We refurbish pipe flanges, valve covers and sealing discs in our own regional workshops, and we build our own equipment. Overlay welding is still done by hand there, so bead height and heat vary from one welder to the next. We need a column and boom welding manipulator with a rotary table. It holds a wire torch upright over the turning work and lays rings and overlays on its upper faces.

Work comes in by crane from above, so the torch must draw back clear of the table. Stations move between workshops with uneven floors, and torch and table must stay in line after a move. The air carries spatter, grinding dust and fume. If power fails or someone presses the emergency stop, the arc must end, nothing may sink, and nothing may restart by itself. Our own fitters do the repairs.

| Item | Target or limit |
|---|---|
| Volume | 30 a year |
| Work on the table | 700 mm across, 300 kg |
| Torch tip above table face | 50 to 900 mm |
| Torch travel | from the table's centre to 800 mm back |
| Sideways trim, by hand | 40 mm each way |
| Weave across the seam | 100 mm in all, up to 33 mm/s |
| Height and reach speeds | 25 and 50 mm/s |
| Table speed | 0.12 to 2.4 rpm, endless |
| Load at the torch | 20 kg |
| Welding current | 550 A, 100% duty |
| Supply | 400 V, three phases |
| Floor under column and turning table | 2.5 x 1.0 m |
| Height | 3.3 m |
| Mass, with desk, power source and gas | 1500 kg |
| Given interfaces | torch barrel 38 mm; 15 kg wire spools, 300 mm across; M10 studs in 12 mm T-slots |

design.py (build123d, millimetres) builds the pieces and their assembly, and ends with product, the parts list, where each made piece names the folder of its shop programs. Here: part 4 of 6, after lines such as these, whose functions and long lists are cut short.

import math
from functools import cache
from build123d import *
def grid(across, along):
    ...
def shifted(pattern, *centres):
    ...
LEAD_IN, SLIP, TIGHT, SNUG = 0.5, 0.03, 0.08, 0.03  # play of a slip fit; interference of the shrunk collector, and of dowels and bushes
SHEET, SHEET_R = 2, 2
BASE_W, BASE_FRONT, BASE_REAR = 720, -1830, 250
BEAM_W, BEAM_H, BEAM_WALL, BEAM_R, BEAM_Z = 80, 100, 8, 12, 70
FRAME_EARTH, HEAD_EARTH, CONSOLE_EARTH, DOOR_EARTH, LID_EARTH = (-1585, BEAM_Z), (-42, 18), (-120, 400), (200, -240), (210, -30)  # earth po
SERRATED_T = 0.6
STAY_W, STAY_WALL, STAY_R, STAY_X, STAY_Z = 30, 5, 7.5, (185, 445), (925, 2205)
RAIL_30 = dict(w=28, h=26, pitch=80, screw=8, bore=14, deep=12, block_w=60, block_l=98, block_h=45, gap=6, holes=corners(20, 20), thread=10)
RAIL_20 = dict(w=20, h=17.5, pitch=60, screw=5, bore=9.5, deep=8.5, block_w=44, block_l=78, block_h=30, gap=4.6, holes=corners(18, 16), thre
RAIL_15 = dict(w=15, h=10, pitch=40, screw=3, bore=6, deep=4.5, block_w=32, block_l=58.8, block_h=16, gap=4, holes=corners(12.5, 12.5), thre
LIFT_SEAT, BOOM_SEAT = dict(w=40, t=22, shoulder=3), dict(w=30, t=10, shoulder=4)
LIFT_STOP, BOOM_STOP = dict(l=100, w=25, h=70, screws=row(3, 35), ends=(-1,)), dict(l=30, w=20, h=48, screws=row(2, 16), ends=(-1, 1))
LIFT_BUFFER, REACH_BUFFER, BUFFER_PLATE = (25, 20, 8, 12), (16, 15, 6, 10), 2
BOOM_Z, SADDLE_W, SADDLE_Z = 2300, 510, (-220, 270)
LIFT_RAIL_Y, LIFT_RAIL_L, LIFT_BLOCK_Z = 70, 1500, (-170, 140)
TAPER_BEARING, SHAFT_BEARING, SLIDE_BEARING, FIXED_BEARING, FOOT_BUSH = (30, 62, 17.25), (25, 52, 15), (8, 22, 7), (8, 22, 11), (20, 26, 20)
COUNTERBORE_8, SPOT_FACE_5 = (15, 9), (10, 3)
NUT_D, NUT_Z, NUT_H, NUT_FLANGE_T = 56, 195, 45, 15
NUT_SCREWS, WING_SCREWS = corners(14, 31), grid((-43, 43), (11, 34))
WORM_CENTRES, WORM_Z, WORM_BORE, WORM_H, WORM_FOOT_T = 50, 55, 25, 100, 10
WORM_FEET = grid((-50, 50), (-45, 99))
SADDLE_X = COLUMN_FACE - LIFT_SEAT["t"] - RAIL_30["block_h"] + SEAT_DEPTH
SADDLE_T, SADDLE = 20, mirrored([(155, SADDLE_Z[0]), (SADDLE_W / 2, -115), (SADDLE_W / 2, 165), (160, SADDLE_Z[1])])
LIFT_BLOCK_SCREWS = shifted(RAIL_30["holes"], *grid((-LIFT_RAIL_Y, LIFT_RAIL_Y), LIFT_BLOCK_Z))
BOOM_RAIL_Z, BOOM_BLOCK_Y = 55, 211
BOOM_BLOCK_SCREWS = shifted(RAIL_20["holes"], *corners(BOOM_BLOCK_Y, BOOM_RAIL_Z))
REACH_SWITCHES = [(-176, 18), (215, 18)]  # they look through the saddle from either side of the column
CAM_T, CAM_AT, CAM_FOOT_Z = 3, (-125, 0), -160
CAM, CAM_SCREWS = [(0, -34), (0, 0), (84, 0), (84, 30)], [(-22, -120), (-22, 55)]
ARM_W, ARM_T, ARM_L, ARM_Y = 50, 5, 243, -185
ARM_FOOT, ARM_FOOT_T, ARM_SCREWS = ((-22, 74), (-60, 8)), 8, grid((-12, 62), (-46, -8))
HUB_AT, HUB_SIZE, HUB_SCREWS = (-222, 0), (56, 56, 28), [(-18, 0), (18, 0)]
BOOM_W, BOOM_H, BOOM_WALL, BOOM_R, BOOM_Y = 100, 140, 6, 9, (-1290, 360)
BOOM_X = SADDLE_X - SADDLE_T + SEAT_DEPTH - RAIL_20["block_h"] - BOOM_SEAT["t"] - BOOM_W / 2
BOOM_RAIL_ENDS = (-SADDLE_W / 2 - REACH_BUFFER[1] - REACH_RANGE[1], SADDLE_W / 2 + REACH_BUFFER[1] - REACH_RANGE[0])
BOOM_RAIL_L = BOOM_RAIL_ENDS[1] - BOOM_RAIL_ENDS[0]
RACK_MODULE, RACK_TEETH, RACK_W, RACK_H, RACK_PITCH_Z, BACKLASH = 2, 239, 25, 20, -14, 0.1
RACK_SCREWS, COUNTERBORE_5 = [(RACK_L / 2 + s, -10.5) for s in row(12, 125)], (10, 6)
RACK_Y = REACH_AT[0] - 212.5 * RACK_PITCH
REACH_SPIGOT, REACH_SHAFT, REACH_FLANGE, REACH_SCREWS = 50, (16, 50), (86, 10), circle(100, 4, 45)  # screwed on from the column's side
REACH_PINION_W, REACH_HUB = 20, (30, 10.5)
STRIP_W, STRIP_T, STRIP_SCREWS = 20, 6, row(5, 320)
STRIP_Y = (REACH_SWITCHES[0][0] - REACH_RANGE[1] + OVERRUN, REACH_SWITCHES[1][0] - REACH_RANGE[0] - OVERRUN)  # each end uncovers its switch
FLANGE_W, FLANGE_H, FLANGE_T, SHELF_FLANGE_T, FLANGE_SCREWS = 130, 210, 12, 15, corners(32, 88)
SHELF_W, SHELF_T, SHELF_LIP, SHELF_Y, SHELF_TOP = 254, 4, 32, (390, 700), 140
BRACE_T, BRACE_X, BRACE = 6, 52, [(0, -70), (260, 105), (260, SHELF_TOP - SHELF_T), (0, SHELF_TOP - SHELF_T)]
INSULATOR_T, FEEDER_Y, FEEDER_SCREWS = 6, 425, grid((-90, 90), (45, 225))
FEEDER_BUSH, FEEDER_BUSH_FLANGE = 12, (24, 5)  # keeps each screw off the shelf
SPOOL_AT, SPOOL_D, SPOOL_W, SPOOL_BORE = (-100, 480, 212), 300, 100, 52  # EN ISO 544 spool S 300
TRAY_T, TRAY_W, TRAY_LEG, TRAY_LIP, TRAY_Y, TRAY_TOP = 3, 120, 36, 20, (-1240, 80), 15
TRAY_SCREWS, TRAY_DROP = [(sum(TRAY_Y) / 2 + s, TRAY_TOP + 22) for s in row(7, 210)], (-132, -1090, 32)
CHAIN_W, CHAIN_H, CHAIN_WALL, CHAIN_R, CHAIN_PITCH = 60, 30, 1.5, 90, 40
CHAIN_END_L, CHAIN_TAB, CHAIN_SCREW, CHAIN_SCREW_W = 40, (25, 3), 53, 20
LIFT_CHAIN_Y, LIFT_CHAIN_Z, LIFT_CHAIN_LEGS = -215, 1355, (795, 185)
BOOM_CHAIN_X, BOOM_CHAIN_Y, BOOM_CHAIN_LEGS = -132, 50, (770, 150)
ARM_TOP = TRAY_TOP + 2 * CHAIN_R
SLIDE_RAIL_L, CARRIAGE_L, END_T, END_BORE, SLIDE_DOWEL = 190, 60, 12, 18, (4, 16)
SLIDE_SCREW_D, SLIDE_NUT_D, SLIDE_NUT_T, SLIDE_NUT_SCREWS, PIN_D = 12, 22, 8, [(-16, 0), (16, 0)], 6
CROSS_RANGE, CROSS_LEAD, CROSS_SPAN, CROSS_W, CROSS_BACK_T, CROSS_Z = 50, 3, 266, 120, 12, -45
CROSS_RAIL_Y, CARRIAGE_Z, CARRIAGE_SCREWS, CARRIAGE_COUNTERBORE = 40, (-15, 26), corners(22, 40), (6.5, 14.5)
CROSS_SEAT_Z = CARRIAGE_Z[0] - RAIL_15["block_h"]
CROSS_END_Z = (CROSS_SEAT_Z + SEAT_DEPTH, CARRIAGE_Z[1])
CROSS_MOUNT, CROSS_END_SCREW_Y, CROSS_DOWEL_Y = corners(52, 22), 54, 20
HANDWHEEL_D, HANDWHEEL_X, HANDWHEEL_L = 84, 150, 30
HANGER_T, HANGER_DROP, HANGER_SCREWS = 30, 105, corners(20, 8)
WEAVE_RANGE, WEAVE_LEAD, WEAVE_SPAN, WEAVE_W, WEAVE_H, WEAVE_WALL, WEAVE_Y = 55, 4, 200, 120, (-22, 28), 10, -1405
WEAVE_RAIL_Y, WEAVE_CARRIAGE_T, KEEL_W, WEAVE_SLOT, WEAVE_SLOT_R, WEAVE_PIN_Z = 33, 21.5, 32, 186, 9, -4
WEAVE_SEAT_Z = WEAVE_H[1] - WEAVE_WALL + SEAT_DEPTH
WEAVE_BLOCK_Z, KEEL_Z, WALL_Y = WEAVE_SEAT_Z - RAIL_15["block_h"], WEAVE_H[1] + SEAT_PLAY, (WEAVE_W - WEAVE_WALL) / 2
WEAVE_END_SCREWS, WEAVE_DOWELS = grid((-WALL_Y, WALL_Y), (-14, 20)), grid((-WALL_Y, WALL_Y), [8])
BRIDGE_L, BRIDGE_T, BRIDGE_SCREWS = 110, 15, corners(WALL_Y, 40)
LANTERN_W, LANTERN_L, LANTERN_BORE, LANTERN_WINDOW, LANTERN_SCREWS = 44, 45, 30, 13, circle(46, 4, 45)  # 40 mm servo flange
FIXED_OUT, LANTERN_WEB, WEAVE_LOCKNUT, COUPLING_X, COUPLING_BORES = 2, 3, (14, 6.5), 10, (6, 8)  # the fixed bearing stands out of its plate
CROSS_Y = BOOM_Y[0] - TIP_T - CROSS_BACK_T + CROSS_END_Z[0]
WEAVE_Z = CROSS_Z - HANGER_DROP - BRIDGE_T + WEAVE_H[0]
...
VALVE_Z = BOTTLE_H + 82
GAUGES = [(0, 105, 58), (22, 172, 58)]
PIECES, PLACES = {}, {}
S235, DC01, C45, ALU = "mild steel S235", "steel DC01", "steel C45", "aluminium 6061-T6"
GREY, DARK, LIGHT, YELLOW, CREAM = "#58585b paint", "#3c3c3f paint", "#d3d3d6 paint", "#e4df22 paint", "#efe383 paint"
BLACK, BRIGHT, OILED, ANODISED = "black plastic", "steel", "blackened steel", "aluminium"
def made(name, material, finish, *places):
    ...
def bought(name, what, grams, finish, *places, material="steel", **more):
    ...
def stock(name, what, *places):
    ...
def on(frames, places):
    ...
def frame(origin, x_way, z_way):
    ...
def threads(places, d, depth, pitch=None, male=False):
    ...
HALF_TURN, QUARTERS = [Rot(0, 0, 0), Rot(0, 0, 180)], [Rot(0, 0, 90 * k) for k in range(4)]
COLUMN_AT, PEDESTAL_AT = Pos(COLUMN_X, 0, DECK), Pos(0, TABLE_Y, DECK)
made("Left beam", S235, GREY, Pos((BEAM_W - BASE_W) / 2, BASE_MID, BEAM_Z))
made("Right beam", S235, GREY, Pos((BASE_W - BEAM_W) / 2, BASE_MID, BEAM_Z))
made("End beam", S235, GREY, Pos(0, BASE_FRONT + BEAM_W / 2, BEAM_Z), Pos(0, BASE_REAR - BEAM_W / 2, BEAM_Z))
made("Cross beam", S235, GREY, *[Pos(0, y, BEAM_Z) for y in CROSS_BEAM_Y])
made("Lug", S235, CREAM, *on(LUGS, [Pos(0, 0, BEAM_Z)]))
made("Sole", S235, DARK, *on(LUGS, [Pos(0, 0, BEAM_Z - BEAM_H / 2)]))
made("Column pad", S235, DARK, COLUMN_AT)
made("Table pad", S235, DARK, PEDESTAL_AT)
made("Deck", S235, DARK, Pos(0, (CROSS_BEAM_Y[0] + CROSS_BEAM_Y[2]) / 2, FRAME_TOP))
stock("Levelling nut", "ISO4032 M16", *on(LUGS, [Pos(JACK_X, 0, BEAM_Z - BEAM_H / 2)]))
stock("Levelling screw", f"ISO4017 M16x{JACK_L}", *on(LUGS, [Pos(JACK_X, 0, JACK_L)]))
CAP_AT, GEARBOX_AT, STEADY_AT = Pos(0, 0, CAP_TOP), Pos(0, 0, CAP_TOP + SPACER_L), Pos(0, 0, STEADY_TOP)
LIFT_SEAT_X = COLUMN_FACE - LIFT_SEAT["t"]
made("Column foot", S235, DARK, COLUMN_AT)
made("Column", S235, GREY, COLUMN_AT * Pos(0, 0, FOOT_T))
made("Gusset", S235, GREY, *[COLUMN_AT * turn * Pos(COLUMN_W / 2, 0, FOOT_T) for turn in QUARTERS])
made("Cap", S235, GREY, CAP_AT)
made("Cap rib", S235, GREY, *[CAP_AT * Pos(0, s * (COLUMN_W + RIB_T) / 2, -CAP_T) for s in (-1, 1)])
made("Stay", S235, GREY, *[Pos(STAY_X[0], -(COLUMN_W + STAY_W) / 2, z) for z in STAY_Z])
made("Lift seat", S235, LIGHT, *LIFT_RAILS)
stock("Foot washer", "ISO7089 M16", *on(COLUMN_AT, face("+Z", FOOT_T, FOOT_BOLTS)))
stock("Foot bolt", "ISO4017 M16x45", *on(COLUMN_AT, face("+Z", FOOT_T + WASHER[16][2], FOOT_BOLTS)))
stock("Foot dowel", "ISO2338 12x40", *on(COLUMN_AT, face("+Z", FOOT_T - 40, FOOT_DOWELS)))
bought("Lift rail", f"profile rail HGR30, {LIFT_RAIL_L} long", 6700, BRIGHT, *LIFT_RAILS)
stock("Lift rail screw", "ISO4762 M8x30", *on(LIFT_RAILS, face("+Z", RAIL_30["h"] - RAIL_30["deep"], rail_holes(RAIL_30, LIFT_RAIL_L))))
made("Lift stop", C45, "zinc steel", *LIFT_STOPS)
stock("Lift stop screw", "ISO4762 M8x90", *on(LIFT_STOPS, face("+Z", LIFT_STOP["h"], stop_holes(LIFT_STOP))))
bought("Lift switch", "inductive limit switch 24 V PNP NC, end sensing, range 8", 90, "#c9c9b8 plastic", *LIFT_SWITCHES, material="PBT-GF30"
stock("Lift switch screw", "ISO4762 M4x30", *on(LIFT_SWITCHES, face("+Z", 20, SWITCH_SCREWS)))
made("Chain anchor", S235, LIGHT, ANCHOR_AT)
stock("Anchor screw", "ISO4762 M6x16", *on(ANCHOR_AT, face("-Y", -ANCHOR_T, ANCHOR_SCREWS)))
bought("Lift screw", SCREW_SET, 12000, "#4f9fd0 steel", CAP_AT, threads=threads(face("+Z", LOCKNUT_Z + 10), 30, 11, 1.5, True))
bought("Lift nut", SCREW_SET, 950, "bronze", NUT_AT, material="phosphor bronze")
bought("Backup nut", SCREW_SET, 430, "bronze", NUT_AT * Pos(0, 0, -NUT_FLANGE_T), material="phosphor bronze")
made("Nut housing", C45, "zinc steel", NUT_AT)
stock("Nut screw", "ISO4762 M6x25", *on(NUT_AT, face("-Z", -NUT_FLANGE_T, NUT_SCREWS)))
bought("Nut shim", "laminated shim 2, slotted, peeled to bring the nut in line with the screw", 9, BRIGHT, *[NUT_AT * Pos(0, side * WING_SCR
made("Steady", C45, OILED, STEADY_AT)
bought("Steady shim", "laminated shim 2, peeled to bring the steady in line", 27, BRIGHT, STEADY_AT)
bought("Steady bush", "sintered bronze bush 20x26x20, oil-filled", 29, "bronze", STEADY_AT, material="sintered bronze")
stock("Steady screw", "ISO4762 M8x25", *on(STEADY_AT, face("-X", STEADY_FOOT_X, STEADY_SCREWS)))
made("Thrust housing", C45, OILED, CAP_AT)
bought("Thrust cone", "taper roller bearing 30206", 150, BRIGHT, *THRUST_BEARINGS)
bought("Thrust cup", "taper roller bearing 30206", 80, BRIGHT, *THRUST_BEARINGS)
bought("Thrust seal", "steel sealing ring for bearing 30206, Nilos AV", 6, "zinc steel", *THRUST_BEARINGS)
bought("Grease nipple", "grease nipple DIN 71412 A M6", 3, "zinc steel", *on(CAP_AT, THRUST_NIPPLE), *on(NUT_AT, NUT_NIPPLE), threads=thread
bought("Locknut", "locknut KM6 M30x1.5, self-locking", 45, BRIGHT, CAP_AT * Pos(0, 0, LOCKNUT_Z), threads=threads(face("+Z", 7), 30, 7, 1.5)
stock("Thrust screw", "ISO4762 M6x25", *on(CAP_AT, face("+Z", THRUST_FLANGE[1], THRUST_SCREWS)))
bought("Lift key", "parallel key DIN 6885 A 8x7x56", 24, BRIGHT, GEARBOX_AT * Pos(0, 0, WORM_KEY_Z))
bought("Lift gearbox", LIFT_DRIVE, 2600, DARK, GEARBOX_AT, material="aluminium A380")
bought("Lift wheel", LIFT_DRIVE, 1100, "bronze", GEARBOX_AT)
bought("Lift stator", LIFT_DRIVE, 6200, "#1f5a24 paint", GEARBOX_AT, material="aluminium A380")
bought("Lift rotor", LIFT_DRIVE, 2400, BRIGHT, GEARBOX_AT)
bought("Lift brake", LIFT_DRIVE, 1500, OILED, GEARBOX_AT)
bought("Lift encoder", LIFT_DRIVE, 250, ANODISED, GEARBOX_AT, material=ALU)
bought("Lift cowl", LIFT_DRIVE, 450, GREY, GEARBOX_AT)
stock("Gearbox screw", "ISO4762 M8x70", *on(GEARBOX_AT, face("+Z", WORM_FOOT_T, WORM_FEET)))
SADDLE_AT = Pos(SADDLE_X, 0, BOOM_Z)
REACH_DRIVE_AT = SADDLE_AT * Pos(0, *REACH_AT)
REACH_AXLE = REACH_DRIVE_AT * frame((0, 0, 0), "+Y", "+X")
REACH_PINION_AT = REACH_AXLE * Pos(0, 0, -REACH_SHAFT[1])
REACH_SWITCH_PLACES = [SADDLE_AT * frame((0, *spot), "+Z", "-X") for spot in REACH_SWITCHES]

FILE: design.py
ARM_AT, CAM_PLACE, HUB_PLACE = SADDLE_AT * Pos(-SADDLE_T, ARM_Y, ARM_TOP), SADDLE_AT * Pos(0, *CAM_AT), SADDLE_AT * Pos(0, *HUB_AT)
REACH_DRIVE = "planetary gearbox 50:1 with servo motor 230 V 200 W and absolute encoder"
BARREL_SWITCH = "inductive switch M12 24 V PNP NO, range 4, in a clamp block"
bought("Lift runner", "runner block HGH30CA", 880, BRIGHT, *[frame((LIFT_SEAT_X, y, BOOM_Z + z), "+Z", "-X") for z in LIFT_BLOCK_Z[::-1] for y in (LIFT_RAIL_Y, -LIFT_RAIL_Y)],
       threads=threads(face("+Z", RAIL_30["block_h"], RAIL_30["holes"]), 8, RAIL_30["thread"]))
made("Saddle", S235, GREY, SADDLE_AT)
stock("Lift runner screw", "ISO4762 M8x18", *on(SADDLE_AT, face("-X", COUNTERBORE_8[1] - SADDLE_T, LIFT_BLOCK_SCREWS)))
stock("Wing screw", "ISO4762 M8x30", *on(SADDLE_AT, face("-X", -SADDLE_T, shifted(WING_SCREWS, (0, NUT_Z)))))

for axis, (d, height, stud, length), places, grams in (("Lift", LIFT_BUFFER, LIFT_BUFFERS, (11, 12)), ("Reach", REACH_BUFFER, REACH_BUFFERS, (3, 5))):
    buffer = f"polyurethane buffer {d} x {height}, 90 Shore A, with M{stud} stud"
    bought(f"{axis} buffer", buffer, grams[0], "black rubber", *on(SADDLE_AT, places), material="TPU")
    bought(f"{axis} buffer stud", buffer, grams[1], "zinc steel", *on(SADDLE_AT, places), threads=threads(face("+Z", 0), stud, length, male=True))
made("Lift cam", S235, "zinc steel", CAM_PLACE)
stock("Cam screw", "ISO4762 M6x16", *on(CAM_PLACE, face("+X", CAM_T, CAM_SCREWS)))
made("Arm foot", S235, GREY, ARM_AT)
made("Chain arm", S235, GREY, ARM_AT * Pos(-ARM_FOOT_T, 0, 0))
stock("Arm screw", "ISO4762 M6x25", *on(ARM_AT, face("-X", -ARM_FOOT_T, ARM_SCREWS)))
bought("Reach switch", BARREL_SWITCH, 70, BLACK, *REACH_SWITCH_PLACES, material="PBT-GF30")
stock("Reach switch screw", "ISO4762 M4x30", *on(REACH_SWITCH_PLACES, face("-Z", -20, HOME_SCREWS)))
bought("Sensor hub", "sensor distribution box 24 V, M12 sockets", 120, "#efe383 plastic", HUB_PLACE, material="PA6-GF30")
stock("Hub screw", "ISO4762 M4x30", *on(HUB_PLACE, face("+X", 20, HUB_SCREWS)))
bought("Reach gearbox", REACH_DRIVE, 900, ANODISED, REACH_DRIVE_AT)
bought("Reach carrier", REACH_DRIVE, 400, BRIGHT, REACH_AXLE)
bought("Reach stator", REACH_DRIVE, 620, "black paint", REACH_DRIVE_AT, material=ALU)
bought("Reach rotor", REACH_DRIVE, 300, BRIGHT, REACH_DRIVE_AT)
bought("Reach encoder", REACH_DRIVE, 100, BLACK, REACH_DRIVE_AT, material="PA6-GF30")
bought("Reach key", "parallel key DIN 6885 A 5x5x25", 5, BRIGHT, REACH_AXLE * Pos(0, 0, 16 - REACH_SHAFT[1]))
made("Reach pinion", C45, OILED, REACH_PINION_AT)
stock("Pinion set screw", "ISO4026 M4x6", *on(REACH_PINION_AT, face("+Y", (REACH_SHAFT[0] - SLIP) / 2 + 6, [(0, REACH_PINION_W + REACH_HUB[1] / 2)])))
stock("Reach drive screw", "ISO4762 M6x25", *on(REACH_DRIVE_AT, face("+X", REACH_FLANGE[1], REACH_SCREWS)))

# Boom
BOOM_AT = Pos(BOOM_X, 0, BOOM_Z)
BOOM_SEAT_X = BOOM_W / 2 + BOOM_SEAT["t"]
BOOM_RAILS = [BOOM_AT * frame((BOOM_SEAT_X, sum(BOOM_RAIL_ENDS) / 2, s * BOOM_RAIL_Z), way, "+X") for s, way in ((1, "+Y"), (-1, "-Y"))]
BOOM_STOPS = on(BOOM_RAILS, [Pos(*spot) for spot in stop_places(BOOM_RAIL_L, BOOM_STOP)])
RACK_AT = BOOM_AT * Pos(BOOM_W / 2, RACK_Y, RACK_PITCH_Z) * Rot(0, 0, 90)
SHELF_AT = BOOM_AT * Pos(0, FEEDER_Y, SHELF_TOP)
FEEDER_AT = SHELF_AT * Pos(0, 0, INSULATOR_T)
FEEDER = "four-roll MIG feed unit 42 V, 0.5 to 14 m/min, for liquid-cooled torches"
made("Boom", S235, GREY, BOOM_AT)
made("Boom seat", S235, LIGHT, *BOOM_RAILS)
made("Tip plate", S235, "#9a9a9d paint", BOOM_AT * Pos(0, BOOM_Y[0], 0))
made("Boom flange", S235, GREY, BOOM_AT * Pos(0, BOOM_Y[1], 0))
bought("Boom rail", f"profile rail HGR20, {BOOM_RAIL_L:g} long", 3400, BRIGHT, *BOOM_RAILS)
stock("Boom rail screw", "ISO4762 M5x16", *on(BOOM_RAILS, face("+Z", RAIL_20["h"] - RAIL_20["deep"], rail_holes(RAIL_20, BOOM_RAIL_L))))
bought("Boom runner", "runner block HGH20CA", 300, BRIGHT, *[BOOM_AT * frame((BOOM_SEAT_X, y, z), "+Y", "+X") for y in (BOOM_BLOCK_Y, -BOOM_BLOCK_Y) for z in (BOOM_RAIL_Z, -BOOM_RAIL_Z)],
       threads=threads(face("+Z", RAIL_20["block_h"], RAIL_20["holes"]), 5, RAIL_20["thread"]))
stock("Boom runner screw", "ISO4762 M5x20", *on(SADDLE_AT, face("+X", -SPOT_FACE_5[1], BOOM_BLOCK_SCREWS)))
made("Boom stop", C45, "zinc steel", *BOOM_STOPS)
stock("Boom stop screw", "ISO4762 M5x55", *on(BOOM_STOPS, face("+Z", BOOM_STOP["h"], stop_holes(BOOM_STOP))))
made("Rack", C45, "#77777a steel", RACK_AT)
stock("Rack screw", "ISO4762 M5x25", *on(RACK_AT, face("-Y", COUNTERBORE_5[1] - RACK_W, RACK_SCREWS)))
made("Cam strip", S235, "zinc steel", BOOM_AT * Pos(BOOM_W / 2, sum(STRIP_Y) / 2, REACH_SWITCHES[0][1]))
stock("Strip screw", "ISO10642 M4x12", *on(BOOM_AT, face("+X", BOOM_W / 2 + STRIP_T, strip_screws())))
made("Tray", S235, DARK, BOOM_AT)
stock("Tray screw", "ISO7380 M6x10", *on(BOOM_AT, face("-X", -BOOM_W / 2 - TRAY_T, TRAY_SCREWS)))
stock("Tray nut", "CLINCH M5", *on(BOOM_AT, face("-Z", TRAY_TOP - TRAY_T, tray_chain_screws())))
bought("Tray grommet", "push-in grommet 32 x 24 for 3 mm sheet", 4, "black rubber", BOOM_AT * Pos(*TRAY_DROP[:2], TRAY_TOP), material="rubber")
made("Shelf flange", S235, GREY, BOOM_AT * Pos(0, BOOM_Y[1] + FLANGE_T, 0))
made("Brace", S235, GREY, *[BOOM_AT * Pos(x, BOOM_Y[1] + FLANGE_T + SHELF_FLANGE_T, 0) for x in (-BRACE_X, BRACE_X)])
made("Shelf", S235, GREY, SHELF_AT)
stock("Flange screw", "ISO4762 M10x25", *on(BOOM_AT, face("-Y", BOOM_Y[1], FLANGE_SCREWS)))
made("Insulator", "acetal (POM)", BLACK, SHELF_AT)
bought("Feeder", FEEDER, 12500, DARK, FEEDER_AT, threads=threads(face("-Z", 0, FEEDER_SCREWS), 8, 14) + threads(face("+X", SPOOL_AT[0], [SPOOL_AT[1:]]), 40, 16, 3, True))
bought("Feeder cover", FEEDER, 2000, "#d8141e paint", FEEDER_AT)
bought("Feeder dials", FEEDER, 300, "#c8c8cc plastic", FEEDER_AT, material="ABS")
bought("Feeder bush", "flanged insulating bush M8, 8.4 x 12 x 9.5, flange 24 x 5", 4, "#6b3b1e plastic", *on(SHELF_AT, face("-Z", -SHELF_T, FEEDER_SCREWS)), material="phenolic laminate")
stock("Feeder washer", "ISO7089 M8", *on(SHELF_AT, face("-Z", -SHELF_T - FEEDER_BUSH_FLANGE[1], FEEDER_SCREWS)))
stock("Feeder screw", "ISO4762 M8x30", *on(SHELF_AT, face("-Z", -SHELF_T - FEEDER_BUSH_FLANGE[1] - WASHER[8][2], FEEDER_SCREWS)))
bought("Spool", "wire spool S 300, 15 kg", 15700, "#4a4a4c plastic", FEEDER_AT * Pos(*SPOOL_AT))
bought("Spool nut", "spool hub nut", 40, "#77777a plastic", FEEDER_AT * Pos(*SPOOL_AT), material="PA6", threads=threads(face("+X", 0), 40, 17, 3))

# Cable chains
LIFT_CHAIN_AT = Pos(SADDLE_X + CHAIN_H / 2 + CHAIN_R, LIFT_CHAIN_Y, LIFT_CHAIN_Z)
BOOM_CHAIN_AT = BOOM_AT * frame((BOOM_CHAIN_X, BOOM_CHAIN_Y, TRAY_TOP + CHAIN_H / 2 + CHAIN_R), "+Z", "-Y")
LIFT_CHAIN_ENDS = [LIFT_CHAIN_AT * turn * Pos(-CHAIN_R, 0, leg) for turn, leg in zip(HALF_TURN, LIFT_CHAIN_LEGS)]
BOOM_CHAIN_ENDS = [BOOM_CHAIN_AT * Pos(x, 0, leg) for x, leg in zip((-CHAIN_R, CHAIN_R), BOOM_CHAIN_LEGS)]
bought("Lift chain", "cable chain 27x57 R90, 1260 long", 900, BLACK, LIFT_CHAIN_AT, material="PA6", flexible=True)
bought("Boom chain", "cable chain 27x57 R90, 1200 long", 860, BLACK, BOOM_CHAIN_AT, material="PA6", flexible=True)
bought("Chain end", "chain end bracket 27x57 with tie comb", 20, BLACK, *LIFT_CHAIN_ENDS, *BOOM_CHAIN_ENDS, material="PA6")
stock("Chain screw", "ISO7380 M5x8", *on(LIFT_CHAIN_ENDS + BOOM_CHAIN_ENDS, face("+X", CHAIN_TAB[1] - CHAIN_H / 2, chain_screws(0, CHAIN_SCREW))))

# Cross slide and weaver
CROSS_AT = BOOM_AT * frame((0, CROSS_Y, CROSS_Z), "+X", "-Y")
WEAVE_AT = BOOM_AT * frame((0, WEAVE_Y, WEAVE_Z), "+Y", "-Z")
BRIDGE_AT = BOOM_AT * Pos(0, WEAVE_Y, WEAVE_Z - WEAVE_H[0])
CROSS_ENDS, WEAVE_ENDS = [on(at, [turn * Pos(inner / 2, 0, 0) for turn in HALF_TURN]) for at, inner in ((CROSS_AT, CROSS_SPAN), (WEAVE_AT, WEAVE_SPAN))]
CROSS_RAILS = on(CROSS_AT, [Pos(0, y, CROSS_SEAT_Z) for y in (-CROSS_RAIL_Y, CROSS_RAIL_Y)])
WEAVE_RAILS = on(WEAVE_AT, [Pos(0, y, WEAVE_SEAT_Z) * Rot(180, 0, 0) for y in (-WEAVE_RAIL_Y, WEAVE_RAIL_Y)])
LANTERN_AT = WEAVE_ENDS[0] * Pos(END_T, 0, 0)
WEAVE_MOTOR_AT, HANDWHEEL_AT = LANTERN_AT * Pos(LANTERN_L, 0, 0), CROSS_AT * Pos(HANDWHEEL_X, 0, 0)
ALONG_X, NUT_FACE = frame((0, 0, 0), "+Y", "+X"), Pos(CARRIAGE_L / 2, 0, 0)
CROSS_SET, WEAVE_SET, WEAVE_MOTOR = "lead screw set Tr12x3 with bronze nut, ends machined", "ball screw set 1204, ends machined", "servo motor 230 V 100 W with absolute encoder"
FIXED, DOWEL = "double-row angular contact ball bearing 30/8-2RS, 8x22x11", "ISO2338 {}x{}".format(*SLIDE_DOWEL)
for axis, rails in (("Cross", CROSS_RAILS), ("Weave", WEAVE_RAILS)):
    bought(f"{axis} rail", f"profile rail MGNR15, {SLIDE_RAIL_L} long", 200, BRIGHT, *rails)
    stock(f"{axis} rail screw", "ISO4762 M3x12", *on(rails, face("+Z", RAIL_15["h"] - RAIL_15["deep"], rail_holes(RAIL_15, SLIDE_RAIL_L))))
    bought(f"{axis} runner", "runner block MGN15H, sealed and preloaded", 92, BRIGHT, *rails, threads=threads(face("+Z", RAIL_15["block_h"], RAIL_15["holes"]), 3, RAIL_15["thread"]))
made("Cross back", ALU, ANODISED, CROSS_AT)
made("Cross end", ALU, ANODISED, *CROSS_ENDS)
made("Carriage", ALU, ANODISED, CROSS_AT)
stock("Cross runner screw", "ISO4762 M3x30", *on(CROSS_AT, face("+Z", CARRIAGE_Z[1] - CARRIAGE_COUNTERBORE[1], CROSS_BLOCK_SCREWS)))
stock("Slide inner ring", "BEARING 608", *on(CROSS_ENDS + WEAVE_ENDS[1:], [ALONG_X]))
stock("Slide outer ring", "BEARING 608", *on(CROSS_ENDS + WEAVE_ENDS[1:], [ALONG_X]))
bought("Cross screw", CROSS_SET, 210, BRIGHT, CROSS_AT)
bought("Cross nut", CROSS_SET, 120, "bronze", CROSS_AT * NUT_FACE, material="phosphor bronze")
stock("Slide nut screw", "ISO4762 M4x16", *on([CROSS_AT * NUT_FACE, WEAVE_AT * NUT_FACE], face("+X", SLIDE_NUT_T, SLIDE_NUT_SCREWS)))
bought("Stop collar", "threaded clamp collar Tr12x3", 28, OILED, *on(CROSS_AT, [turn * Pos(CARRIAGE_L / 2 + flange_t + CROSS_RANGE, 0, 0) for turn, flange_t in zip(HALF_TURN, (SLIDE_NUT_T, 0))]))
stock("Cross dowel", DOWEL, *on(CROSS_AT, face("+Z", CROSS_END_Z[0] - SLIDE_DOWEL[1] / 2, CROSS_DOWELS)))
stock("Cross end screw", "ISO4762 M5x25", *on(CROSS_AT, face("-Z", CROSS_END_Z[0] - CROSS_BACK_T, CROSS_END_SCREWS)))
stock("Cross mount screw", "ISO10642 M6x25", *on(CROSS_AT, face("+Z", CROSS_END_Z[0], CROSS_MOUNT)))
bought("Handwheel", "disc handwheel 84 with revolving handle, bore 8", 130, BLACK, HANDWHEEL_AT, material="bakelite", threads=threads(face("+Z", 12, [(7, 0)]), 4, 8))
stock("Handwheel screw", "ISO4026 M4x8", *on(HANDWHEEL_AT, face("+Z", 12, [(7, 0)])))
bought("Bellows", "way bellows, spatter-proof cloth", 55, "black fabric", *on(CROSS_AT, HALF_TURN), material="fabric")
made("Hanger", ALU, ANODISED, CROSS_AT)
stock("Hanger screw", "ISO4762 M6x45", *on(CROSS_AT, face("+Z", CARRIAGE_Z[1] + HANGER_T, CARRIAGE_SCREWS)))
made("Bridge", ALU, ANODISED, BRIDGE_AT)
stock("Bridge screw", "ISO10642 M6x30", *on(BRIDGE_AT, face("-Z", 0, hanger_screws())))
stock("Weaver screw", "ISO4762 M5x25", *on(BRIDGE_AT, face("+Z", BRIDGE_T, BRIDGE_SCREWS)))
made("Weave body", ALU, "#58585b aluminium", WEAVE_AT)
made("Weave carriage", ALU, ANODISED, WEAVE_AT)
stock("Weave runner screw", "ISO4762 M3x25", *on(WEAVE_AT, face("-Z", WEAVE_BLOCK_Z - WEAVE_CARRIAGE_T, WEAVE_BLOCK_SCREWS)))
made("Weave motor end", ALU, ANODISED, WEAVE_ENDS[0])
made("Weave end", ALU, ANODISED, WEAVE_ENDS[1])
stock("Weave pin", "ISO2338 6x18", *on([WEAVE_AT * turn for turn in HALF_TURN], face("+Y", WEAVE_W / 2 - 18, WEAVE_PINS)))
stock("Weave dowel", DOWEL, *on(WEAVE_ENDS, face("+X", -SLIDE_DOWEL[1] / 2, WEAVE_DOWELS)))
stock("Weave end screw", "ISO4762 M4x20", *on(WEAVE_ENDS, face("+X", END_T, WEAVE_END_SCREWS)))
bought("Weave screw", WEAVE_SET, 170, BRIGHT, WEAVE_AT, threads=threads(face("+X", WEAVE_SPAN / 2 + END_T + COUPLING_X - 0.5), FIXED_BEARING[0], 9, 1, True))
bought("Weave nut", WEAVE_SET, 110, BRIGHT, WEAVE_AT * NUT_FACE)
bought("Fixed inner ring", FIXED, 7, BRIGHT, WEAVE_ENDS[0] * Pos(FIXED_X, 0, 0) * ALONG_X)
bought("Fixed outer ring", FIXED, 13, BRIGHT, WEAVE_ENDS[0] * Pos(FIXED_X, 0, 0) * ALONG_X)
bought("Weave locknut", "locknut M8x1 for ball screw ends, self-locking", 5, OILED, LANTERN_AT * Pos(FIXED_OUT, 0, 0) * ALONG_X, threads=threads(face("+Z", WEAVE_LOCKNUT[1]), FIXED_BEARING[0], WEAVE_LOCKNUT[1], 1))
bought("Coupling", "bellows clamp coupling 20 x 25, bores 6 and 8", 14, ANODISED, LANTERN_AT * Pos(COUPLING_X, 0, 0), material=ALU)
made("Lantern", ALU, ANODISED, LANTERN_AT)
bought("Weave stator", WEAVE_MOTOR, 300, "#9a9a9d paint", WEAVE_MOTOR_AT, material=ALU)
bought("Weave rotor", WEAVE_MOTOR, 110, BRIGHT, WEAVE_MOTOR_AT)
bought("Weave encoder", WEAVE_MOTOR, 60, BLACK, WEAVE_MOTOR_AT, material="PA6-GF30")
stock("Weave motor screw", "ISO4762 M4x60", *on(WEAVE_MOTOR_AT, face("+X", 5, LANTERN_SCREWS)))

# Torch
DROP_AT = WEAVE_AT * Pos(0, 0, KEEL_Z + SHEET)
RODS_Z = BOOM_Z + WEAVE_Z - KEEL_Z - SHEET - DROP_L - CLAMP_Z[1]
CLAMPS = [Pos(BOOM_X, WEAVE_Y, RODS_Z), frame((BOOM_X + CLAMP_OFFSET, WEAVE_Y, RODS_Z), "+Y", "-X")]
HOLDER_AT = Pos(TORCH_X, TORCH_Y, RODS_Z)
ARM_RODS = [CLAMPS[1] * Pos(0, 0, CLAMP_Z[1]) * Rot(180, 0, 0), HOLDER_AT * frame((HOLDER_ROD_X, HOLDER_W / 2, 0), "+X", "-Y")]
ROD_ENDS = [rod * face("-Z", -length)[0] for rod, length in zip(ARM_RODS, (CROSS_ROD_L, TORCH_ROD_L))]  # a retainer on each keeps the rod in its loosened clamp
TORCH = "liquid-cooled MIG machine torch 550 A at 100% duty, with insulated barrel"
made("Shutter", S235, "zinc steel", WEAVE_AT * Pos(0, 0, KEEL_Z))
made("Drop rod", C45, "zinc steel", DROP_AT)
stock("Drop rod screw", "ISO4762 M6x25", *on(DROP_AT, face("+Z", DROP_FLANGE[1], DROP_SCREWS)))
made("Rod clamp", ALU, "#9a9a9d aluminium", *CLAMPS)
made("Cross rod", C45, "zinc steel", ARM_RODS[0])
made("Torch rod", C45, "zinc steel", ARM_RODS[1])
made("Torch holder", ALU, ANODISED, HOLDER_AT)
stock("Clamp screw", "ISO4762 M8x35", *on(CLAMPS, face("+Y", CLAMP_W / 2, [(0, CLAMP_PINCH_Z)])))
bought("Clamp pin", "spring pin ISO 8752 5x40", 4, OILED, *on(CLAMPS, face("+Y", CLAMP_W / 2, [(0, CLAMP_Z[1] - SPIGOT_L / 2)])))
stock("Holder screw", "ISO4762 M6x45", *on(HOLDER_AT, face("+Y", HOLDER_W / 2, [(HOLDER_PINCH_X, 0)])))
bought("Holder pin", "spring pin ISO 8752 5x36", 4, OILED, *on(HOLDER_AT, face("+Z", HOLDER_H / 2, [(HOLDER_ROD_X, (HOLDER_W - SPIGOT_L) / 2)])))
bought("Torch body", TORCH, 700, "#48484b plastic", HOLDER_AT, material="PA6-GF30")
bought("Torch neck", TORCH, 500, "chrome", HOLDER_AT, material="brass C360")
bought("Torch collar", TORCH, 10, BLACK, *on(HOLDER_AT, [Pos(0, 0, z - TORCH_DROP) for z in NECK_COLLAR_Z]), material="phenolic laminate")

# Pedestal and table
UNDER_TOP = PEDESTAL_AT * Pos(0, 0, PEDESTAL_H - PEDESTAL_T)
RING_AT, TABLE_AT = PEDESTAL_AT * Pos(0, 0, RING_Z), Pos(0, TABLE_Y, TABLE_Z)
BED_AT, HOUSING_AT = PEDESTAL_AT * Pos(*PINION_AT, BED_TOP), RING_AT * Pos(*PINION_AT) * Rot(180, 0, 0)
TABLE_DRIVE_AT, SHAFT_AT = BED_AT * Rot(0, 0, 90), BED_AT * Pos(0, 0, WORM_FOOT_T)
PINION_TOP, BRUSHES, HOME_PLACE = SHAFT_AT * Pos(0, 0, SHAFT_L + LEAD_IN), on(UNDER_TOP, HALF_TURN), UNDER_TOP * Pos(*HOME_AT)
GATE_AT = TABLE_AT * Rot(0, 0, GATE_ANGLE) * Pos(GATE_X, 0, 0)
TABLE_DRIVE = "two-stage worm gearbox 250:1 with servo motor 230 V 400 W and absolute encoder"  # ordered with its base plate
SLEWING_RING, BRUSH = "sealed slewing bearing 424, inner teeth module 3 x 100", "earth brush 400 A in a sprung, insulated holder"
made("Pedestal floor", S235, DARK, PEDESTAL_AT)
made("Pedestal side", S235, GREY, *[PEDESTAL_AT * Pos(s * (PEDESTAL_W - PEDESTAL_T) / 2, 0, 0) for s in (-1, 1)])
made("Pedestal top", S235, GREY, UNDER_TOP)
made("Arch", S235, GREY, *on(UNDER_TOP, [turn * Pos(0, ARCH_Y, 0) for turn in HALF_TURN]))
made("Sill", S235, GREY, PEDESTAL_AT * Pos(0, SILL_Y, PEDESTAL_FLOOR_T))
made("Motor bed", S235, DARK, BED_AT)
stock("Bed screw", "ISO4762 M8x20", *on(BED_AT, face("+Z", BED_T - BED_H, BED_SCREWS)))
stock("Pedestal washer", "ISO7089 M16", *on(PEDESTAL_AT, face("+Z", PEDESTAL_FLOOR_T, PEDESTAL_BOLTS)))
stock("Pedestal bolt", "ISO4017 M16x35", *on(PEDESTAL_AT, face("+Z", PEDESTAL_FLOOR_T + WASHER[16][2], PEDESTAL_BOLTS)))
stock("Pedestal dowel", "ISO2338 12x30", *on(PEDESTAL_AT, face("+Z", PEDESTAL_FLOOR_T - 30, PEDESTAL_DOWELS)))
bought("Lead sleeve", "flanged cable sleeve 40 x 34 x 40", 18, BLACK, *on(PEDESTAL_AT, face("+Z", PEDESTAL_FLOOR_T, [LEAD_WAY])), material="PA6")
bought("Return sleeve", "flanged cable sleeve 25 x 20 x 40", 10, BLACK, *on(PEDESTAL_AT, face("+Z", PEDESTAL_FLOOR_T, RETURN_WAYS)), material="PA6")
bought("Table gearbox", TABLE_DRIVE, 4200, "#cfd6d6 paint", TABLE_DRIVE_AT, material="aluminium A380")
bought("Table wheel", TABLE_DRIVE, 1100, "bronze", BED_AT)
bought("Table worm", TABLE_DRIVE, 700, BRIGHT, TABLE_DRIVE_AT)
bought("Table stator", TABLE_DRIVE, 850, "black paint", TABLE_DRIVE_AT, material=ALU)
bought("Table rotor", TABLE_DRIVE, 550, BRIGHT, TABLE_DRIVE_AT)
bought("Table encoder", TABLE_DRIVE, 100, BLACK, TABLE_DRIVE_AT, material="PA6-GF30")
stock("Table drive screw", "ISO4762 M8x20", *on(TABLE_DRIVE_AT, face("+Z", WORM_FOOT_T, WORM_FEET)))
made("Shaft housing", C45, OILED, HOUSING_AT)
stock("Housing screw", "ISO10642 M5x16", *on(HOUSING_AT, face("-Z", -HOUSING_FLANGE[1], HOUSING_SCREWS)))
made("Pinion shaft", C45, BRIGHT, SHAFT_AT)
bought("Wheel key", "parallel key DIN 6885 A 8x7x56", 24, BRIGHT, SHAFT_AT * Pos(0, 0, SHAFT_KEYS[0][0]))
bought("Pinion key", "parallel key DIN 6885 A 8x7x32", 13, BRIGHT, SHAFT_AT * Pos(0, 0, SHAFT_KEYS[1][0]))
stock("Shaft inner ring", "BEARING 6205", SHAFT_AT * Pos(0, 0, SHAFT_SHOULDER))
stock("Shaft outer ring", "BEARING 6205", SHAFT_AT * Pos(0, 0, SHAFT_SHOULDER))
bought("Support washer", "support washer DIN 988 S 25x35x2", 7, BRIGHT, SHAFT_AT * Pos(0, 0, SHAFT_SHOULDER + SHAFT_BEARING[2]))
made("Table pinion", C45, OILED, PINION_TOP * Rot(180, 0, 0))
made("Retainer", S235, "zinc steel", PINION_TOP, *ROD_ENDS)
stock("Retainer screw", "ISO7380 M8x16", *on([PINION_TOP, *ROD_ENDS], [Pos(0, 0, RETAINER[1])]))
bought("Home switch", BARREL_SWITCH, 70, BLACK, HOME_PLACE, material="PBT-GF30")
stock("Home switch screw", "ISO4762 M4x30", *on(HOME_PLACE, face("-Z", -20, HOME_SCREWS)))
bought("Slewing outer ring", SLEWING_RING, 13000, OILED, RING_AT, threads=threads(face("-Z", 0, OUTER_BOLTS), 10, 20))
bought("Slewing inner ring", SLEWING_RING, 13500, OILED, RING_AT)
stock("Outer ring screw", "ISO4762 M10x35", *on(UNDER_TOP, face("-Z", 0, OUTER_BOLTS)))
stock("Inner ring screw", "ISO4762 M8x55", *on(RING_AT, face("-Z", RING_STEP + COUNTERBORE_8[1], INNER_BOLTS)))
made("Table", S235, "#c9c9cb steel", TABLE_AT)
stock("Home pin", "ISO2338 10x40", *on(TABLE_AT, face("-Z", 40 - HOME_PIN_OUT, HOME_PIN)))
made("Spindle", C45, BRIGHT, TABLE_AT)
stock("Spindle screw", "ISO10642 M8x40", *on(TABLE_AT, face("+Z", TABLE_T, SPINDLE_SCREWS)))
PIECES["Spindle screw"]["finish"] = OILED
made("Collector", "copper", "copper", TABLE_AT * Pos(0, 0, COLLECTOR_Z[0]))
bought("Brush holder", BRUSH, 700, "#6b3b1e plastic", *BRUSHES, material="bakelite")
bought("Brush", BRUSH, 480, "copper", *BRUSHES, material="copper")
stock("Brush screw", "ISO4762 M6x25", *on(BRUSHES, face("-Z", -8, BRUSH_SCREWS)))
made("Guard", S235, YELLOW, TABLE_AT)
made("Gate", S235, YELLOW, GATE_AT)
made("Gate plate", S235, YELLOW, GATE_AT * Pos(GATE_DEPTH, 0, 0))
stock("Guard screw", "ISO7380 M6x12", *on(TABLE_AT, guard_screws(GUARD_R + GUARD_T)))

# Cable ducts
FOOT_TEE_AT, TEE_AT, ELBOW_AT = [Pos(DUCT_X, DUCT_Y, z) for z in (BEAM_Z, TEE_Z, ELBOW_Z)]

TROUGHS = [Pos(DUCT_X, DUCT_Y, LOWER_DUCT[0]), Pos(DUCT_X, DUCT_Y, UPPER_DUCT[0]), frame((DUCT_X, SIDE_DUCT[0], BEAM_Z), "+X", "-Y")]
TROUGH_LENGTHS = [abs(b - a) for a, b in (LOWER_DUCT, UPPER_DUCT, SIDE_DUCT)]
CHEEKS, FLOOR_DUCT_AT = [Pos(0, y, 0) for y in (DUCT_W / 2, -DUCT_W / 2 - SHEET)], Pos(DUCT_X, FLOOR_DUCT_Y, BEAM_Z)
DUCT_MOUNTS = grid((*SIDE_DUCT_SCREW_Y, FLOOR_DUCT_Y), [BEAM_Z])
made("Spacer", C45, OILED, *on(CAP_AT, face("+Z", 0, WORM_FEET)), *face("+X", BASE_W / 2, DUCT_MOUNTS))
made("Lower trough", DC01, LIGHT, TROUGHS[0])
made("Upper trough", DC01, LIGHT, TROUGHS[1])
made("Side trough", DC01, LIGHT, TROUGHS[2])
made("Lower lid", DC01, "#a9a9ad paint", TROUGHS[0])
made("Upper lid", DC01, "#a9a9ad paint", TROUGHS[1])
made("Side lid", DC01, "#a9a9ad paint", TROUGHS[2])
made("Foot cheek", DC01, LIGHT, *[FOOT_TEE_AT * Pos(x, 0, 0) for x in (-SHEET, DUCT_D)])
made("Foot flank", DC01, LIGHT, FOOT_TEE_AT, FOOT_TEE_AT * Pos(DUCT_D, 0, 0) * Rot(0, 0, 180))
made("Foot bottom", DC01, LIGHT, FOOT_TEE_AT * Pos(0, 0, -DUCT_W / 2))
made("Tee cheek", DC01, LIGHT, *on(TEE_AT, CHEEKS))
made("Tee flank", DC01, LIGHT, TEE_AT, TEE_AT * Rot(180, 0, 0))
made("Tee back", DC01, LIGHT, TEE_AT * Pos(DUCT_D, 0, 0))
made("Elbow cheek", DC01, LIGHT, *on(ELBOW_AT, CHEEKS))
made("Elbow back", DC01, LIGHT, ELBOW_AT)
made("Elbow throat", DC01, LIGHT, ELBOW_AT)
stock("Stay screw", "ISO7380 M5x8", *face("-Y", DUCT_Y + DUCT_W / 2 - SHEET, grid([DUCT_X + DUCT_D / 2], STAY_Z)))
stock("Duct screw", "ISO4762 M8x55", *face("+X", DUCT_X + SHEET, DUCT_MOUNTS))
bought("Beam sleeve", "flanged cable sleeve 40 x 34 x 130", 54, BLACK, *face("+X", DUCT_X + SHEET, [(TABLE_Y + LEAD_WAY[1], BEAM_Z)]), material="PA6")
stock("Duct lid screw", "ISO7380 M4x6", *[p for at, length in zip(TROUGHS, TROUGH_LENGTHS) for p in on(at, face("+X", DUCT_D + SHEET, lid_screws(length)))])
stock("Duct nut", "CLINCH M4", *[p for at, length in zip(TROUGHS, TROUGH_LENGTHS) for p in on(at, face("-X", DUCT_D - SHEET, lid_screws(length)))])
made("Floor duct", DC01, YELLOW, FLOOR_DUCT_AT)
made("Floor duct back", DC01, YELLOW, FLOOR_DUCT_AT)
made("Floor duct end", DC01, YELLOW, FLOOR_DUCT_AT)
made("Floor duct flange", DC01, GREY, FLOOR_DUCT_AT * Pos(FLOOR_DUCT_L, 0, 0))
made("Floor lid", DC01, YELLOW, FLOOR_DUCT_AT)
stock("Floor lid screw", "ISO7380 M4x6", *on(FLOOR_DUCT_AT, face("+Y", DUCT_D / 2 + SHEET, FLOOR_LID_SCREWS) + face("-Y", -DUCT_D / 2 - SHEET, FLOOR_LID_SCREWS)))
stock("Floor duct nut", "CLINCH M4", *on(FLOOR_DUCT_AT, face("-Y", DUCT_D / 2 - SHEET, FLOOR_LID_SCREWS) + face("+Y", SHEET - DUCT_D / 2, FLOOR_LID_SCREWS)))
stock("Plinth nut", "CLINCH M6", *on(FLOOR_DUCT_AT, face("+X", FLOOR_DUCT_L + DUCT_FLANGE_T + PLINTH_T, DUCT_FLANGE_SCREWS)))
stock("Plinth screw", "ISO7380 M6x10", *on(FLOOR_DUCT_AT, face("-X", FLOOR_DUCT_L, DUCT_FLANGE_SCREWS)))

# Console
CONSOLE = Pos(*CONSOLE_AT)
LID_AT, DOOR_AT = CONSOLE * DESK, CONSOLE * frame((0, -CONSOLE_D + CABINET_FACE, DOOR_Z), "+X", "-Y")
PANEL_AT, HINGES = LID_AT * Pos(0, PANEL_Y, LID_TOP), on(DOOR_AT, [Pos(0, z, 0) for z in HINGE_Z])
SCREEN_PLACE, ISOLATOR_PLACE = PANEL_AT * Pos(*SCREEN_AT, SHEET), CONSOLE * frame((CONSOLE_W / 2, *ISOLATOR_AT), "+Y", "+X")
FAN_PLACE, BOARD_PLACE = CONSOLE * frame((FAN_AT[0], -SHEET, FAN_AT[1]), "+X", "-Y"), CONSOLE * frame((BOARD_AT[0], GEAR_PLATE_T - GEAR_PLATE_DEPTH - STANDOFF_L, BOARD_AT[1]), "+X", "-Y")
GLAND_AT, LOCK_AT = CONSOLE * face("+Y", 0, [MAINS_AT])[0], DOOR_AT * Pos(LOCK_X, 0, 0)
FILTERS, FILTER = [CONSOLE * frame((x, 0, z), "-X", "+Y") for x, z in (FAN_AT, OUTLET_AT)], "cabinet air filter 140 x 140 with G3 mat, IP54"
NECK, SOCKET = [threads(face("+Z", 0), 22, 14, 1, male) for male in (True, False)]
SCREEN, HINGE, LOCK = "touch screen 7 inch 24 V", f"concealed cabinet hinge with a stop at {DOOR_SWING} degrees", "quarter-turn cabinet lock with keyed lever handle"
controls = lambda pattern, level=SHEET: on(PANEL_AT, [Pos(*spot, level) for spot in pattern])
made("Plinth", S235, GREY, CONSOLE)
made("Plinth back", S235, GREY, CONSOLE * Pos(0, PLINTH_Y[1], 0))
made("Plinth top", S235, GREY, CONSOLE * Pos(0, 0, PLINTH_H))
made("Console floor", DC01, LIGHT, CONSOLE * Pos(0, 0, PLINTH_H))
made("Console left", DC01, LIGHT, CONSOLE * Pos((SHEET - CONSOLE_W) / 2, 0, 0))
made("Console right", DC01, LIGHT, CONSOLE * Pos((CONSOLE_W - SHEET) / 2, 0, 0))
made("Console back", DC01, LIGHT, CONSOLE)
made("Console front", DC01, LIGHT, CONSOLE)
made("Gear plate", DC01, LIGHT, CONSOLE)
stock("Console screw", "ISO4762 M6x8", *on(CONSOLE, face("+Z", PLINTH_H + SHEET, PLINTH_SCREWS)))
bought("Edge guard", "edge protection strip for 2 mm sheet, 590 long", 25, "black rubber", CONSOLE * Pos(0, 0, PLINTH_H), material="rubber")
made("Door", DC01, LIGHT, DOOR_AT)
bought("Hinge", HINGE, 45, "zinc steel", *HINGES, threads=threads(face("-Z", CABINET_FACE, grid([HINGE_FRAME_X], HINGE_SCREW_Z)), 5, 9))
bought("Hinge leaf", HINGE, 75, "zinc steel", *HINGES, threads=threads(face("+Z", -SHEET, grid([HINGE_DOOR_X], HINGE_SCREW_Z)), 5, 9))
stock("Door screw", "ISO7380 M5x10", *on(HINGES, face("+Z", 0, grid([HINGE_DOOR_X], HINGE_SCREW_Z))))
stock("Hinge screw", "ISO7380 M5x10", *on(HINGES, face("-Z", CABINET_FACE - SHEET, grid([HINGE_FRAME_X], HINGE_SCREW_Z))))
bought("Door seal", "self-adhesive EPDM foam strip 10 x 8, 2380 long", 26, "black rubber", DOOR_AT * Pos(0, 0, CABINET_FACE), material="foam")
bought("Door lock", LOCK, 130, "chrome", LOCK_AT, material="zinc", threads=threads(face("+Z", 0), 22, 18, 1.5, True))
bought("Lock handle", LOCK, 80, "chrome", LOCK_AT, material="zinc", threads=threads(face("-Z", LOCK_CAM_Z - 2.8), 5, 10))
bought("Lock nut", "nut M22x1.5 for quarter-turn locks", 9, "zinc steel", LOCK_AT * Pos(0, 0, -SHEET), threads=threads(face("+Z", 0), 22, 5, 1.5))
bought("Lock cam", "lock cam 28, square 8", 14, "zinc steel", LOCK_AT * Pos(0, 0, LOCK_CAM_Z))
stock("Lock screw", "ISO7380 M5x8", *on(LOCK_AT, face("-Z", LOCK_CAM_Z - 3)))
made("Lid", DC01, LIGHT, LID_AT)
bought("Lid seal", "self-adhesive EPDM foam strip 10 x 3, 2140 long", 10, "black rubber", LID_AT * Pos(0, 0, LID_LIFT - LID_SEAL[1]), material="foam")
stock("Lid screw", "ISO7380 M4x8", *on(LID_AT, face("+X", LID_W / 2, LID_SCREWS) + face("-X", -LID_W / 2, LID_SCREWS)))
stock("Lid nut", "CLINCH M4", *on(LID_AT, face("-X", CONSOLE_INSIDE[1], LID_SCREWS) + face("+X", CONSOLE_INSIDE[0], LID_SCREWS)))
bought("Lid washer", "self-adhesive EPDM washer 4.5 x 14 x 1", 0.2, "black rubber", *on(LID_AT, face("+X", CONSOLE_W / 2, LID_SCREWS) + face("-X", -CONSOLE_W / 2, LID_SCREWS)), material="rubber EPDM")
made("Grip", ALU, ANODISED, *on(LID_AT, [Pos(x, LID_FRONT, GRIP_Z) for x in (-GRIP_X, GRIP_X)]))
bought("Desk pull", "recessed desk pull", 60, "#58585b plastic", LID_AT * Pos(0, LID_FRONT, GRIP_Z), material="PA6-GF30", threads=threads(face("+Y", 0, grid((-40, 40), [0])), 4, 10))
stock("Grip screw", "ISO7380 M4x10", *on(LID_AT, face("+Y", LID_FRONT + SHEET, GRIP_SCREWS)))
made("Panel", DC01, "white paint", PANEL_AT)
stock("Panel screw", "ISO7380 M4x6", *on(PANEL_AT, face("+Z", SHEET, PANEL_SCREWS)))
stock("Panel nut", "CLINCH M4", *on(PANEL_AT, face("-Z", -SHEET, PANEL_SCREWS)))
bought("Screen", SCREEN, 520, BLACK, SCREEN_PLACE, material="ABS V0", threads=threads(face("-Z", 0, SCREEN_SCREWS), 4, 7))
bought("Screen glass", SCREEN, 60, "#c4c6c8 plastic", SCREEN_PLACE, material="glass")
stock("Screen screw", "ISO7380 M4x8", *on(SCREEN_PLACE, face("-Z", -SHEET, SCREEN_SCREWS)))
bought("Stop button", "emergency stop mushroom head 22 mm", 40, "#b01818 plastic", *controls(STOP_BUTTON), material="PA6 V0", threads=NECK)
bought("Red lamp", "pilot lamp head 22 mm, red", 15, "#8c1414 plastic", *controls(RED_LAMP), material="PC V0", threads=NECK)
bought("Green lamp", "pilot lamp head 22 mm, green", 15, "#146428 plastic", *controls(GREEN_LAMP), material="PC V0", threads=NECK)
bought("Push button", "push button head 22 mm", 18, BLACK, *controls(PUSH_BUTTONS + RESET_BUTTON), material="PA6 V0", threads=NECK)
bought("Knob", "selector head 22 mm", 20, BLACK, *controls(KNOBS), material="PA6 V0", threads=NECK)
bought("Contact block", "contact or lamp block 24 V for 22 mm heads", 30, BLACK, *controls(CONTROLS, 0), material="PA6 V0", threads=SOCKET)
bought("Isolator knob", "isolator handle 22 mm", 50, "#dcdce0 plastic", ISOLATOR_PLACE, material="PA6 V0", threads=NECK)
bought("Isolator", "three-pole isolator 400 V 20 A", 160, BLACK, ISOLATOR_PLACE * Pos(0, 0, -SHEET), material="PA6 V0", threads=SOCKET)
bought("Mains gland", "cable gland M20x1.5 with cord grip, 6 to 12 mm", 15, BLACK, GLAND_AT, material="PA6 V0", threads=threads(face("+Z", 0), GLAND_D, 9, 1.5, True))
bought("Gland nut", "gland locknut M20x1.5", 4, BLACK, GLAND_AT * Pos(0, 0, -SHEET), material="PA6 V0", threads=threads(face("+Z", 0), GLAND_D, 6, 1.5))
PLUG_AT = GLAND_AT.position + Vector(-130, 75, 32 - MAINS_AT[1])
bought("Mains plug", "mains plug CEE 400 V 16 A, five poles", 170, "#b01818 plastic", Pos(PLUG_AT) * Rot(0, 0, 180), material="PA6 V0")
bought("Fan", "axial fan 120 mm 24 V 5 W, with M4 inserts", 220, BLACK, FAN_PLACE, material="PBT-GF30 V0", threads=threads(face("-Z", 0, FAN_SCREWS), 4, 10))
bought("Filter", FILTER, 150, "#c8c8cc plastic", *FILTERS, material="ABS V0")
bought("Filter mat", FILTER, 3, "white fabric", *FILTERS, material="felt")
stock("Filter screw", "ISO7380 M4x30", *on(FILTERS, face("+Z", FILTER_H, FAN_SCREWS)))
stock("Filter nut", "CLINCH M4", *on(FILTERS[1], face("-Z", -SHEET, FAN_SCREWS)))
CONTACTOR = "contactor 400 V 12 A, coil 24 V, with mirror contact"
for unit, what, grams in (
        ("Lift inverter", "frequency inverter 400 V 0.75 kW with encoder input and safe torque off", 1300), ("Reach drive", "servo drive 230 V 200 W with safe torque off", 900),
        ("Weave drive", "servo drive 230 V 100 W with safe torque off", 900), ("Table drive", "servo drive 230 V 400 W with safe torque off", 950), ("Supply", "power supply 230 V to 24 V 5 A", 600),
        ("Mains filter", "mains filter 400 V 10 A, three phases and neutral", 800), ("Controller", "PLC 24 V with four motion axes", 500),
        ("Safety relay", "two-channel safety relay 24 V with monitored reset and feedback loop", 200), ("Contactor", f"first {CONTACTOR}", 350), ("Second contactor", f"second {CONTACTOR}", 350),
        ("Breaker", "three-pole circuit breaker C10", 350), ("Terminal strip", "terminal strip with earth and neutral bars", 450), ("Inlet terminals", "mains terminal block L1 L2 L3 N PE", 110)):
    bought(unit, what, grams, "#8d9096 plastic", CONSOLE * Pos(CONTROL_GEAR[unit][0], -GEAR_PLATE_DEPTH, CONTROL_GEAR[unit][1]), material="PC-ABS V0")
PIECES["Mains filter"].update(material="steel", finish="zinc steel")  # its can is earthed by the gear plate
stock("Gear screw", "ISO4762 M4x8", *on(CONSOLE, face("-Y", -GEAR_PLATE_DEPTH - 3, [spot for unit in CONTROL_GEAR for spot in gear_screws(unit)])))
stock("Standoff", f"STANDOFF M3x{STANDOFF_L}", *on(BOARD_PLACE, face("+Z", -STANDOFF_L, BOARD_HOLES)))
made("Relay board", "FR4", "green plastic", BOARD_PLACE)
stock("Board screw", "ISO4762 M3x6", *on(BOARD_PLACE, face("+Z", BOARD_T, BOARD_HOLES)))

# Earth points on bare metal: base, head, gear plate, door and lid. The wires' ring lugs aren't drawn
EARTH_POINTS = [*face("+X", BASE_W / 2, [FRAME_EARTH]), *on(BRIDGE_AT, face("+Z", BRIDGE_T, [HEAD_EARTH])), *on(CONSOLE, face("-Y", -GEAR_PLATE_DEPTH, [CONSOLE_EARTH])),
                *on(DOOR_AT, face("-Z", -SHEET, [DOOR_EARTH])), *on(LID_AT, face("-Z", LID_LIFT, [LID_EARTH]))]
bought("Earth washer", "serrated lock washer DIN 6798 A M5", 0.3, "zinc steel", *EARTH_POINTS)
stock("Earth screw", "ISO4762 M5x8", *on(EARTH_POINTS[:3], [Pos(0, 0, SERRATED_T)]))
stock("Gear plate nut", "CLINCH M5", *on(CONSOLE, face("+Y", GEAR_PLATE_T - GEAR_PLATE_DEPTH, [CONSOLE_EARTH])))

stock("Earth stud", "STUD M5x10", *on(EARTH_POINTS[3:], [Pos(0, 0, -SHEET)]))
stock("Earth nut", "ISO4032 M5", *on(EARTH_POINTS[3:], [Pos(0, 0, SERRATED_T)]))

SOURCE = Pos(*SOURCE_AT)
BOTTLE_AT = SOURCE * Pos(BOTTLE_X, 0, BOTTLE_Z)
REGULATOR_AT, CASTORS = BOTTLE_AT * Pos(0, 0, VALVE_Z), [SOURCE * Pos(CASTOR[0], y, CASTOR[2] / 2) for y in (-CASTOR[1], CASTOR[1])]
WELDER, BOTTLE, REGULATOR = "MIG/MAG power source 550 A on wheels, with built-in torch cooler", "shielding gas cylinder 40 l with valve", "two-gauge gas regulator"
bought("Power source", WELDER, 114000, DARK, SOURCE)
bought("Source panel", WELDER, 3000, "white paint", *on(SOURCE, [Pos(0, s * (SOURCE_W + 3) / 2, 0) for s in (-1, 1)]))
bought("Source handle", WELDER, 700, LIGHT, *on(SOURCE, [Pos(SOURCE_L, y, 0) for y in (-HANDLE_Y, HANDLE_Y)]))
bought("Source eye", WELDER, 100, "zinc steel", *on(SOURCE, [Pos(*spot, SOURCE_Z[1]) for spot in SOURCE_EYES]))
bought("Cradle eye", WELDER, 12, OILED, *on(SOURCE, [Pos(CHAIN_EYE_X, side * CHAIN_LOOP_R, SOURCE_Z[1] - CRADLE_T / 2) for side in (-1, 1)]))
bought("Cylinder chain", "cylinder safety chain with two snap rings, 490 long", 110, OILED, SOURCE * Pos(BOTTLE_X, 0, SOURCE_Z[1] - CRADLE_T / 2))
bought("Source socket", WELDER, 120, BLACK, *on(SOURCE, [Pos(SOURCE_L, 155, z) for z in (472, 544)]), material="brass C360")
bought("Source plug", WELDER, 250, "#c8c8cc plastic", SOURCE * Pos(SOURCE_L, 125, 325), material="PA6")
bought("Source wheel", WELDER, 1500, "#58585b rubber", *on(SOURCE, [Pos(SOURCE_WHEEL[0], y, SOURCE_WHEEL[1]) for y in (-177, 177)]), material="PP")
bought("Wheel cap", WELDER, 10, "zinc steel", *on(SOURCE, face("+Y", SOURCE_AXLE / 2, [SOURCE_WHEEL[:2]]) + face("-Y", -SOURCE_AXLE / 2, [SOURCE_WHEEL[:2]])))
bought("Castor fork", WELDER, 700, "zinc steel", *CASTORS)
bought("Castor wheel", WELDER, 800, "#3c3c3f rubber", *CASTORS, material="PP")
bought("Gas cylinder", BOTTLE, 60000, GREY, BOTTLE_AT)
bought("Gas valve", BOTTLE, 600, "#a8642c brass", BOTTLE_AT, material="brass CW617N", threads=threads(face("+Y", 42, [(0, VALVE_Z)]), 21.8, 16, 1.814, True))
bought("Valve wheel", BOTTLE, 30, BLACK, BOTTLE_AT * Pos(0, 0, VALVE_Z + 30), material="PA6-GF30")
bought("Regulator", REGULATOR, 1000, "chrome", REGULATOR_AT, material="brass CW617N", threads=threads(face("+Y", 42), 21.8, 16, 1.814))
bought("Gauge", REGULATOR, 110, "#d8c8c0 paint", *on(REGULATOR_AT, [Pos(*spot) for spot in GAUGES]), material="brass C260")


# ---------------------------------------------------------------- lists for the product
def each(*names):
    """All copies of these pieces; a name with a number is that copy alone."""
    return [copy for name in names for copy in ([f"{name}-{k + 1}" for k in range(len(PLACES[name]))] if name in PLACES else [name])]


def some(name, *numbers):
    return [f"{name}-{k}" for k in numbers]


def place_of(copy):
    name, number = copy.rsplit("-", 1)
    return PLACES[name][int(number) - 1]


def joined(kind, first, *others):
    return [[a, b, kind] for a in each(first) for b in each(*others)]


def paired(kind, first, second):
    return [[a, b, kind] for a, b in zip(each(first), each(second))]


def clinched(small, *hosts):
    """Nuts or pins, shared out in turn among the pieces that they are pressed into."""
    smalls, hosts = each(small), each(*hosts)
    return [[hosts[k * len(hosts) // len(smalls)], copy, "press"] for k, copy in enumerate(smalls)]


def put(way, travel, *names):
    return [{"put": each(*names), "from": list(WAYS.get(way, way)), "travel": travel}]


def start(*names):
    return [{"put": each(*names)}]


def driven(*names, travel=60):
    """Screws, nuts and pins go in along their own axes: a step for each way."""
    ways = {}
    for copy in each(*names):
        ways.setdefault(tuple(round(v, 4) + 0 for v in place_of(copy).z_axis.direction), []).append(copy)
    return [step for way, names in ways.items() for step in put(way, travel, *names)]


def group(name, *steps):
    return [{"group": name, "steps": [step for some_steps in steps for step in some_steps]}]


def led(name, *path):
    return [{"put": each(*name) if isinstance(name, list) else [name], "path": [list(move) for move in path]}]


def reached(name, out, middle_y=TABLE_Y):
    """Fasteners that are brought in along y, from the nearer side, and then driven along their axes."""
    sides = {side: [copy for copy in each(name) if side * (place_of(copy).position.Y - middle_y) > 0] for side in (-1, 1)}
    return [step for side, names in sides.items() for step in led(names, (0, 0, out), (0, 400 * side, 0))]


def hinge(name, on_body, place, way):
    return {"name": name, "type": "hinge", "on": on_body, "moves": name, "at": list(place.position), "axis": list(WAYS[way])}


def slide(name, on_body, moves, place, way, ends):
    return {"name": name, "type": "slide", "on": on_body, "moves": moves, "at": list(place.position), "axis": list(WAYS[way]), "range": list(ends)}


def geared(follows, drive, ratio, follower, driver, unit=True):
    return {"follows": follows, "drive": drive, "ratio": ratio, "between": [f"{follower}-1", f"{driver}-1"], **({"unit": True} if unit else {})}


BODIES = {
    "frame": [],
    "lift screw": each("Lift screw", "Thrust cone", "Thrust seal", "Locknut", "Lift key", "Lift wheel"),
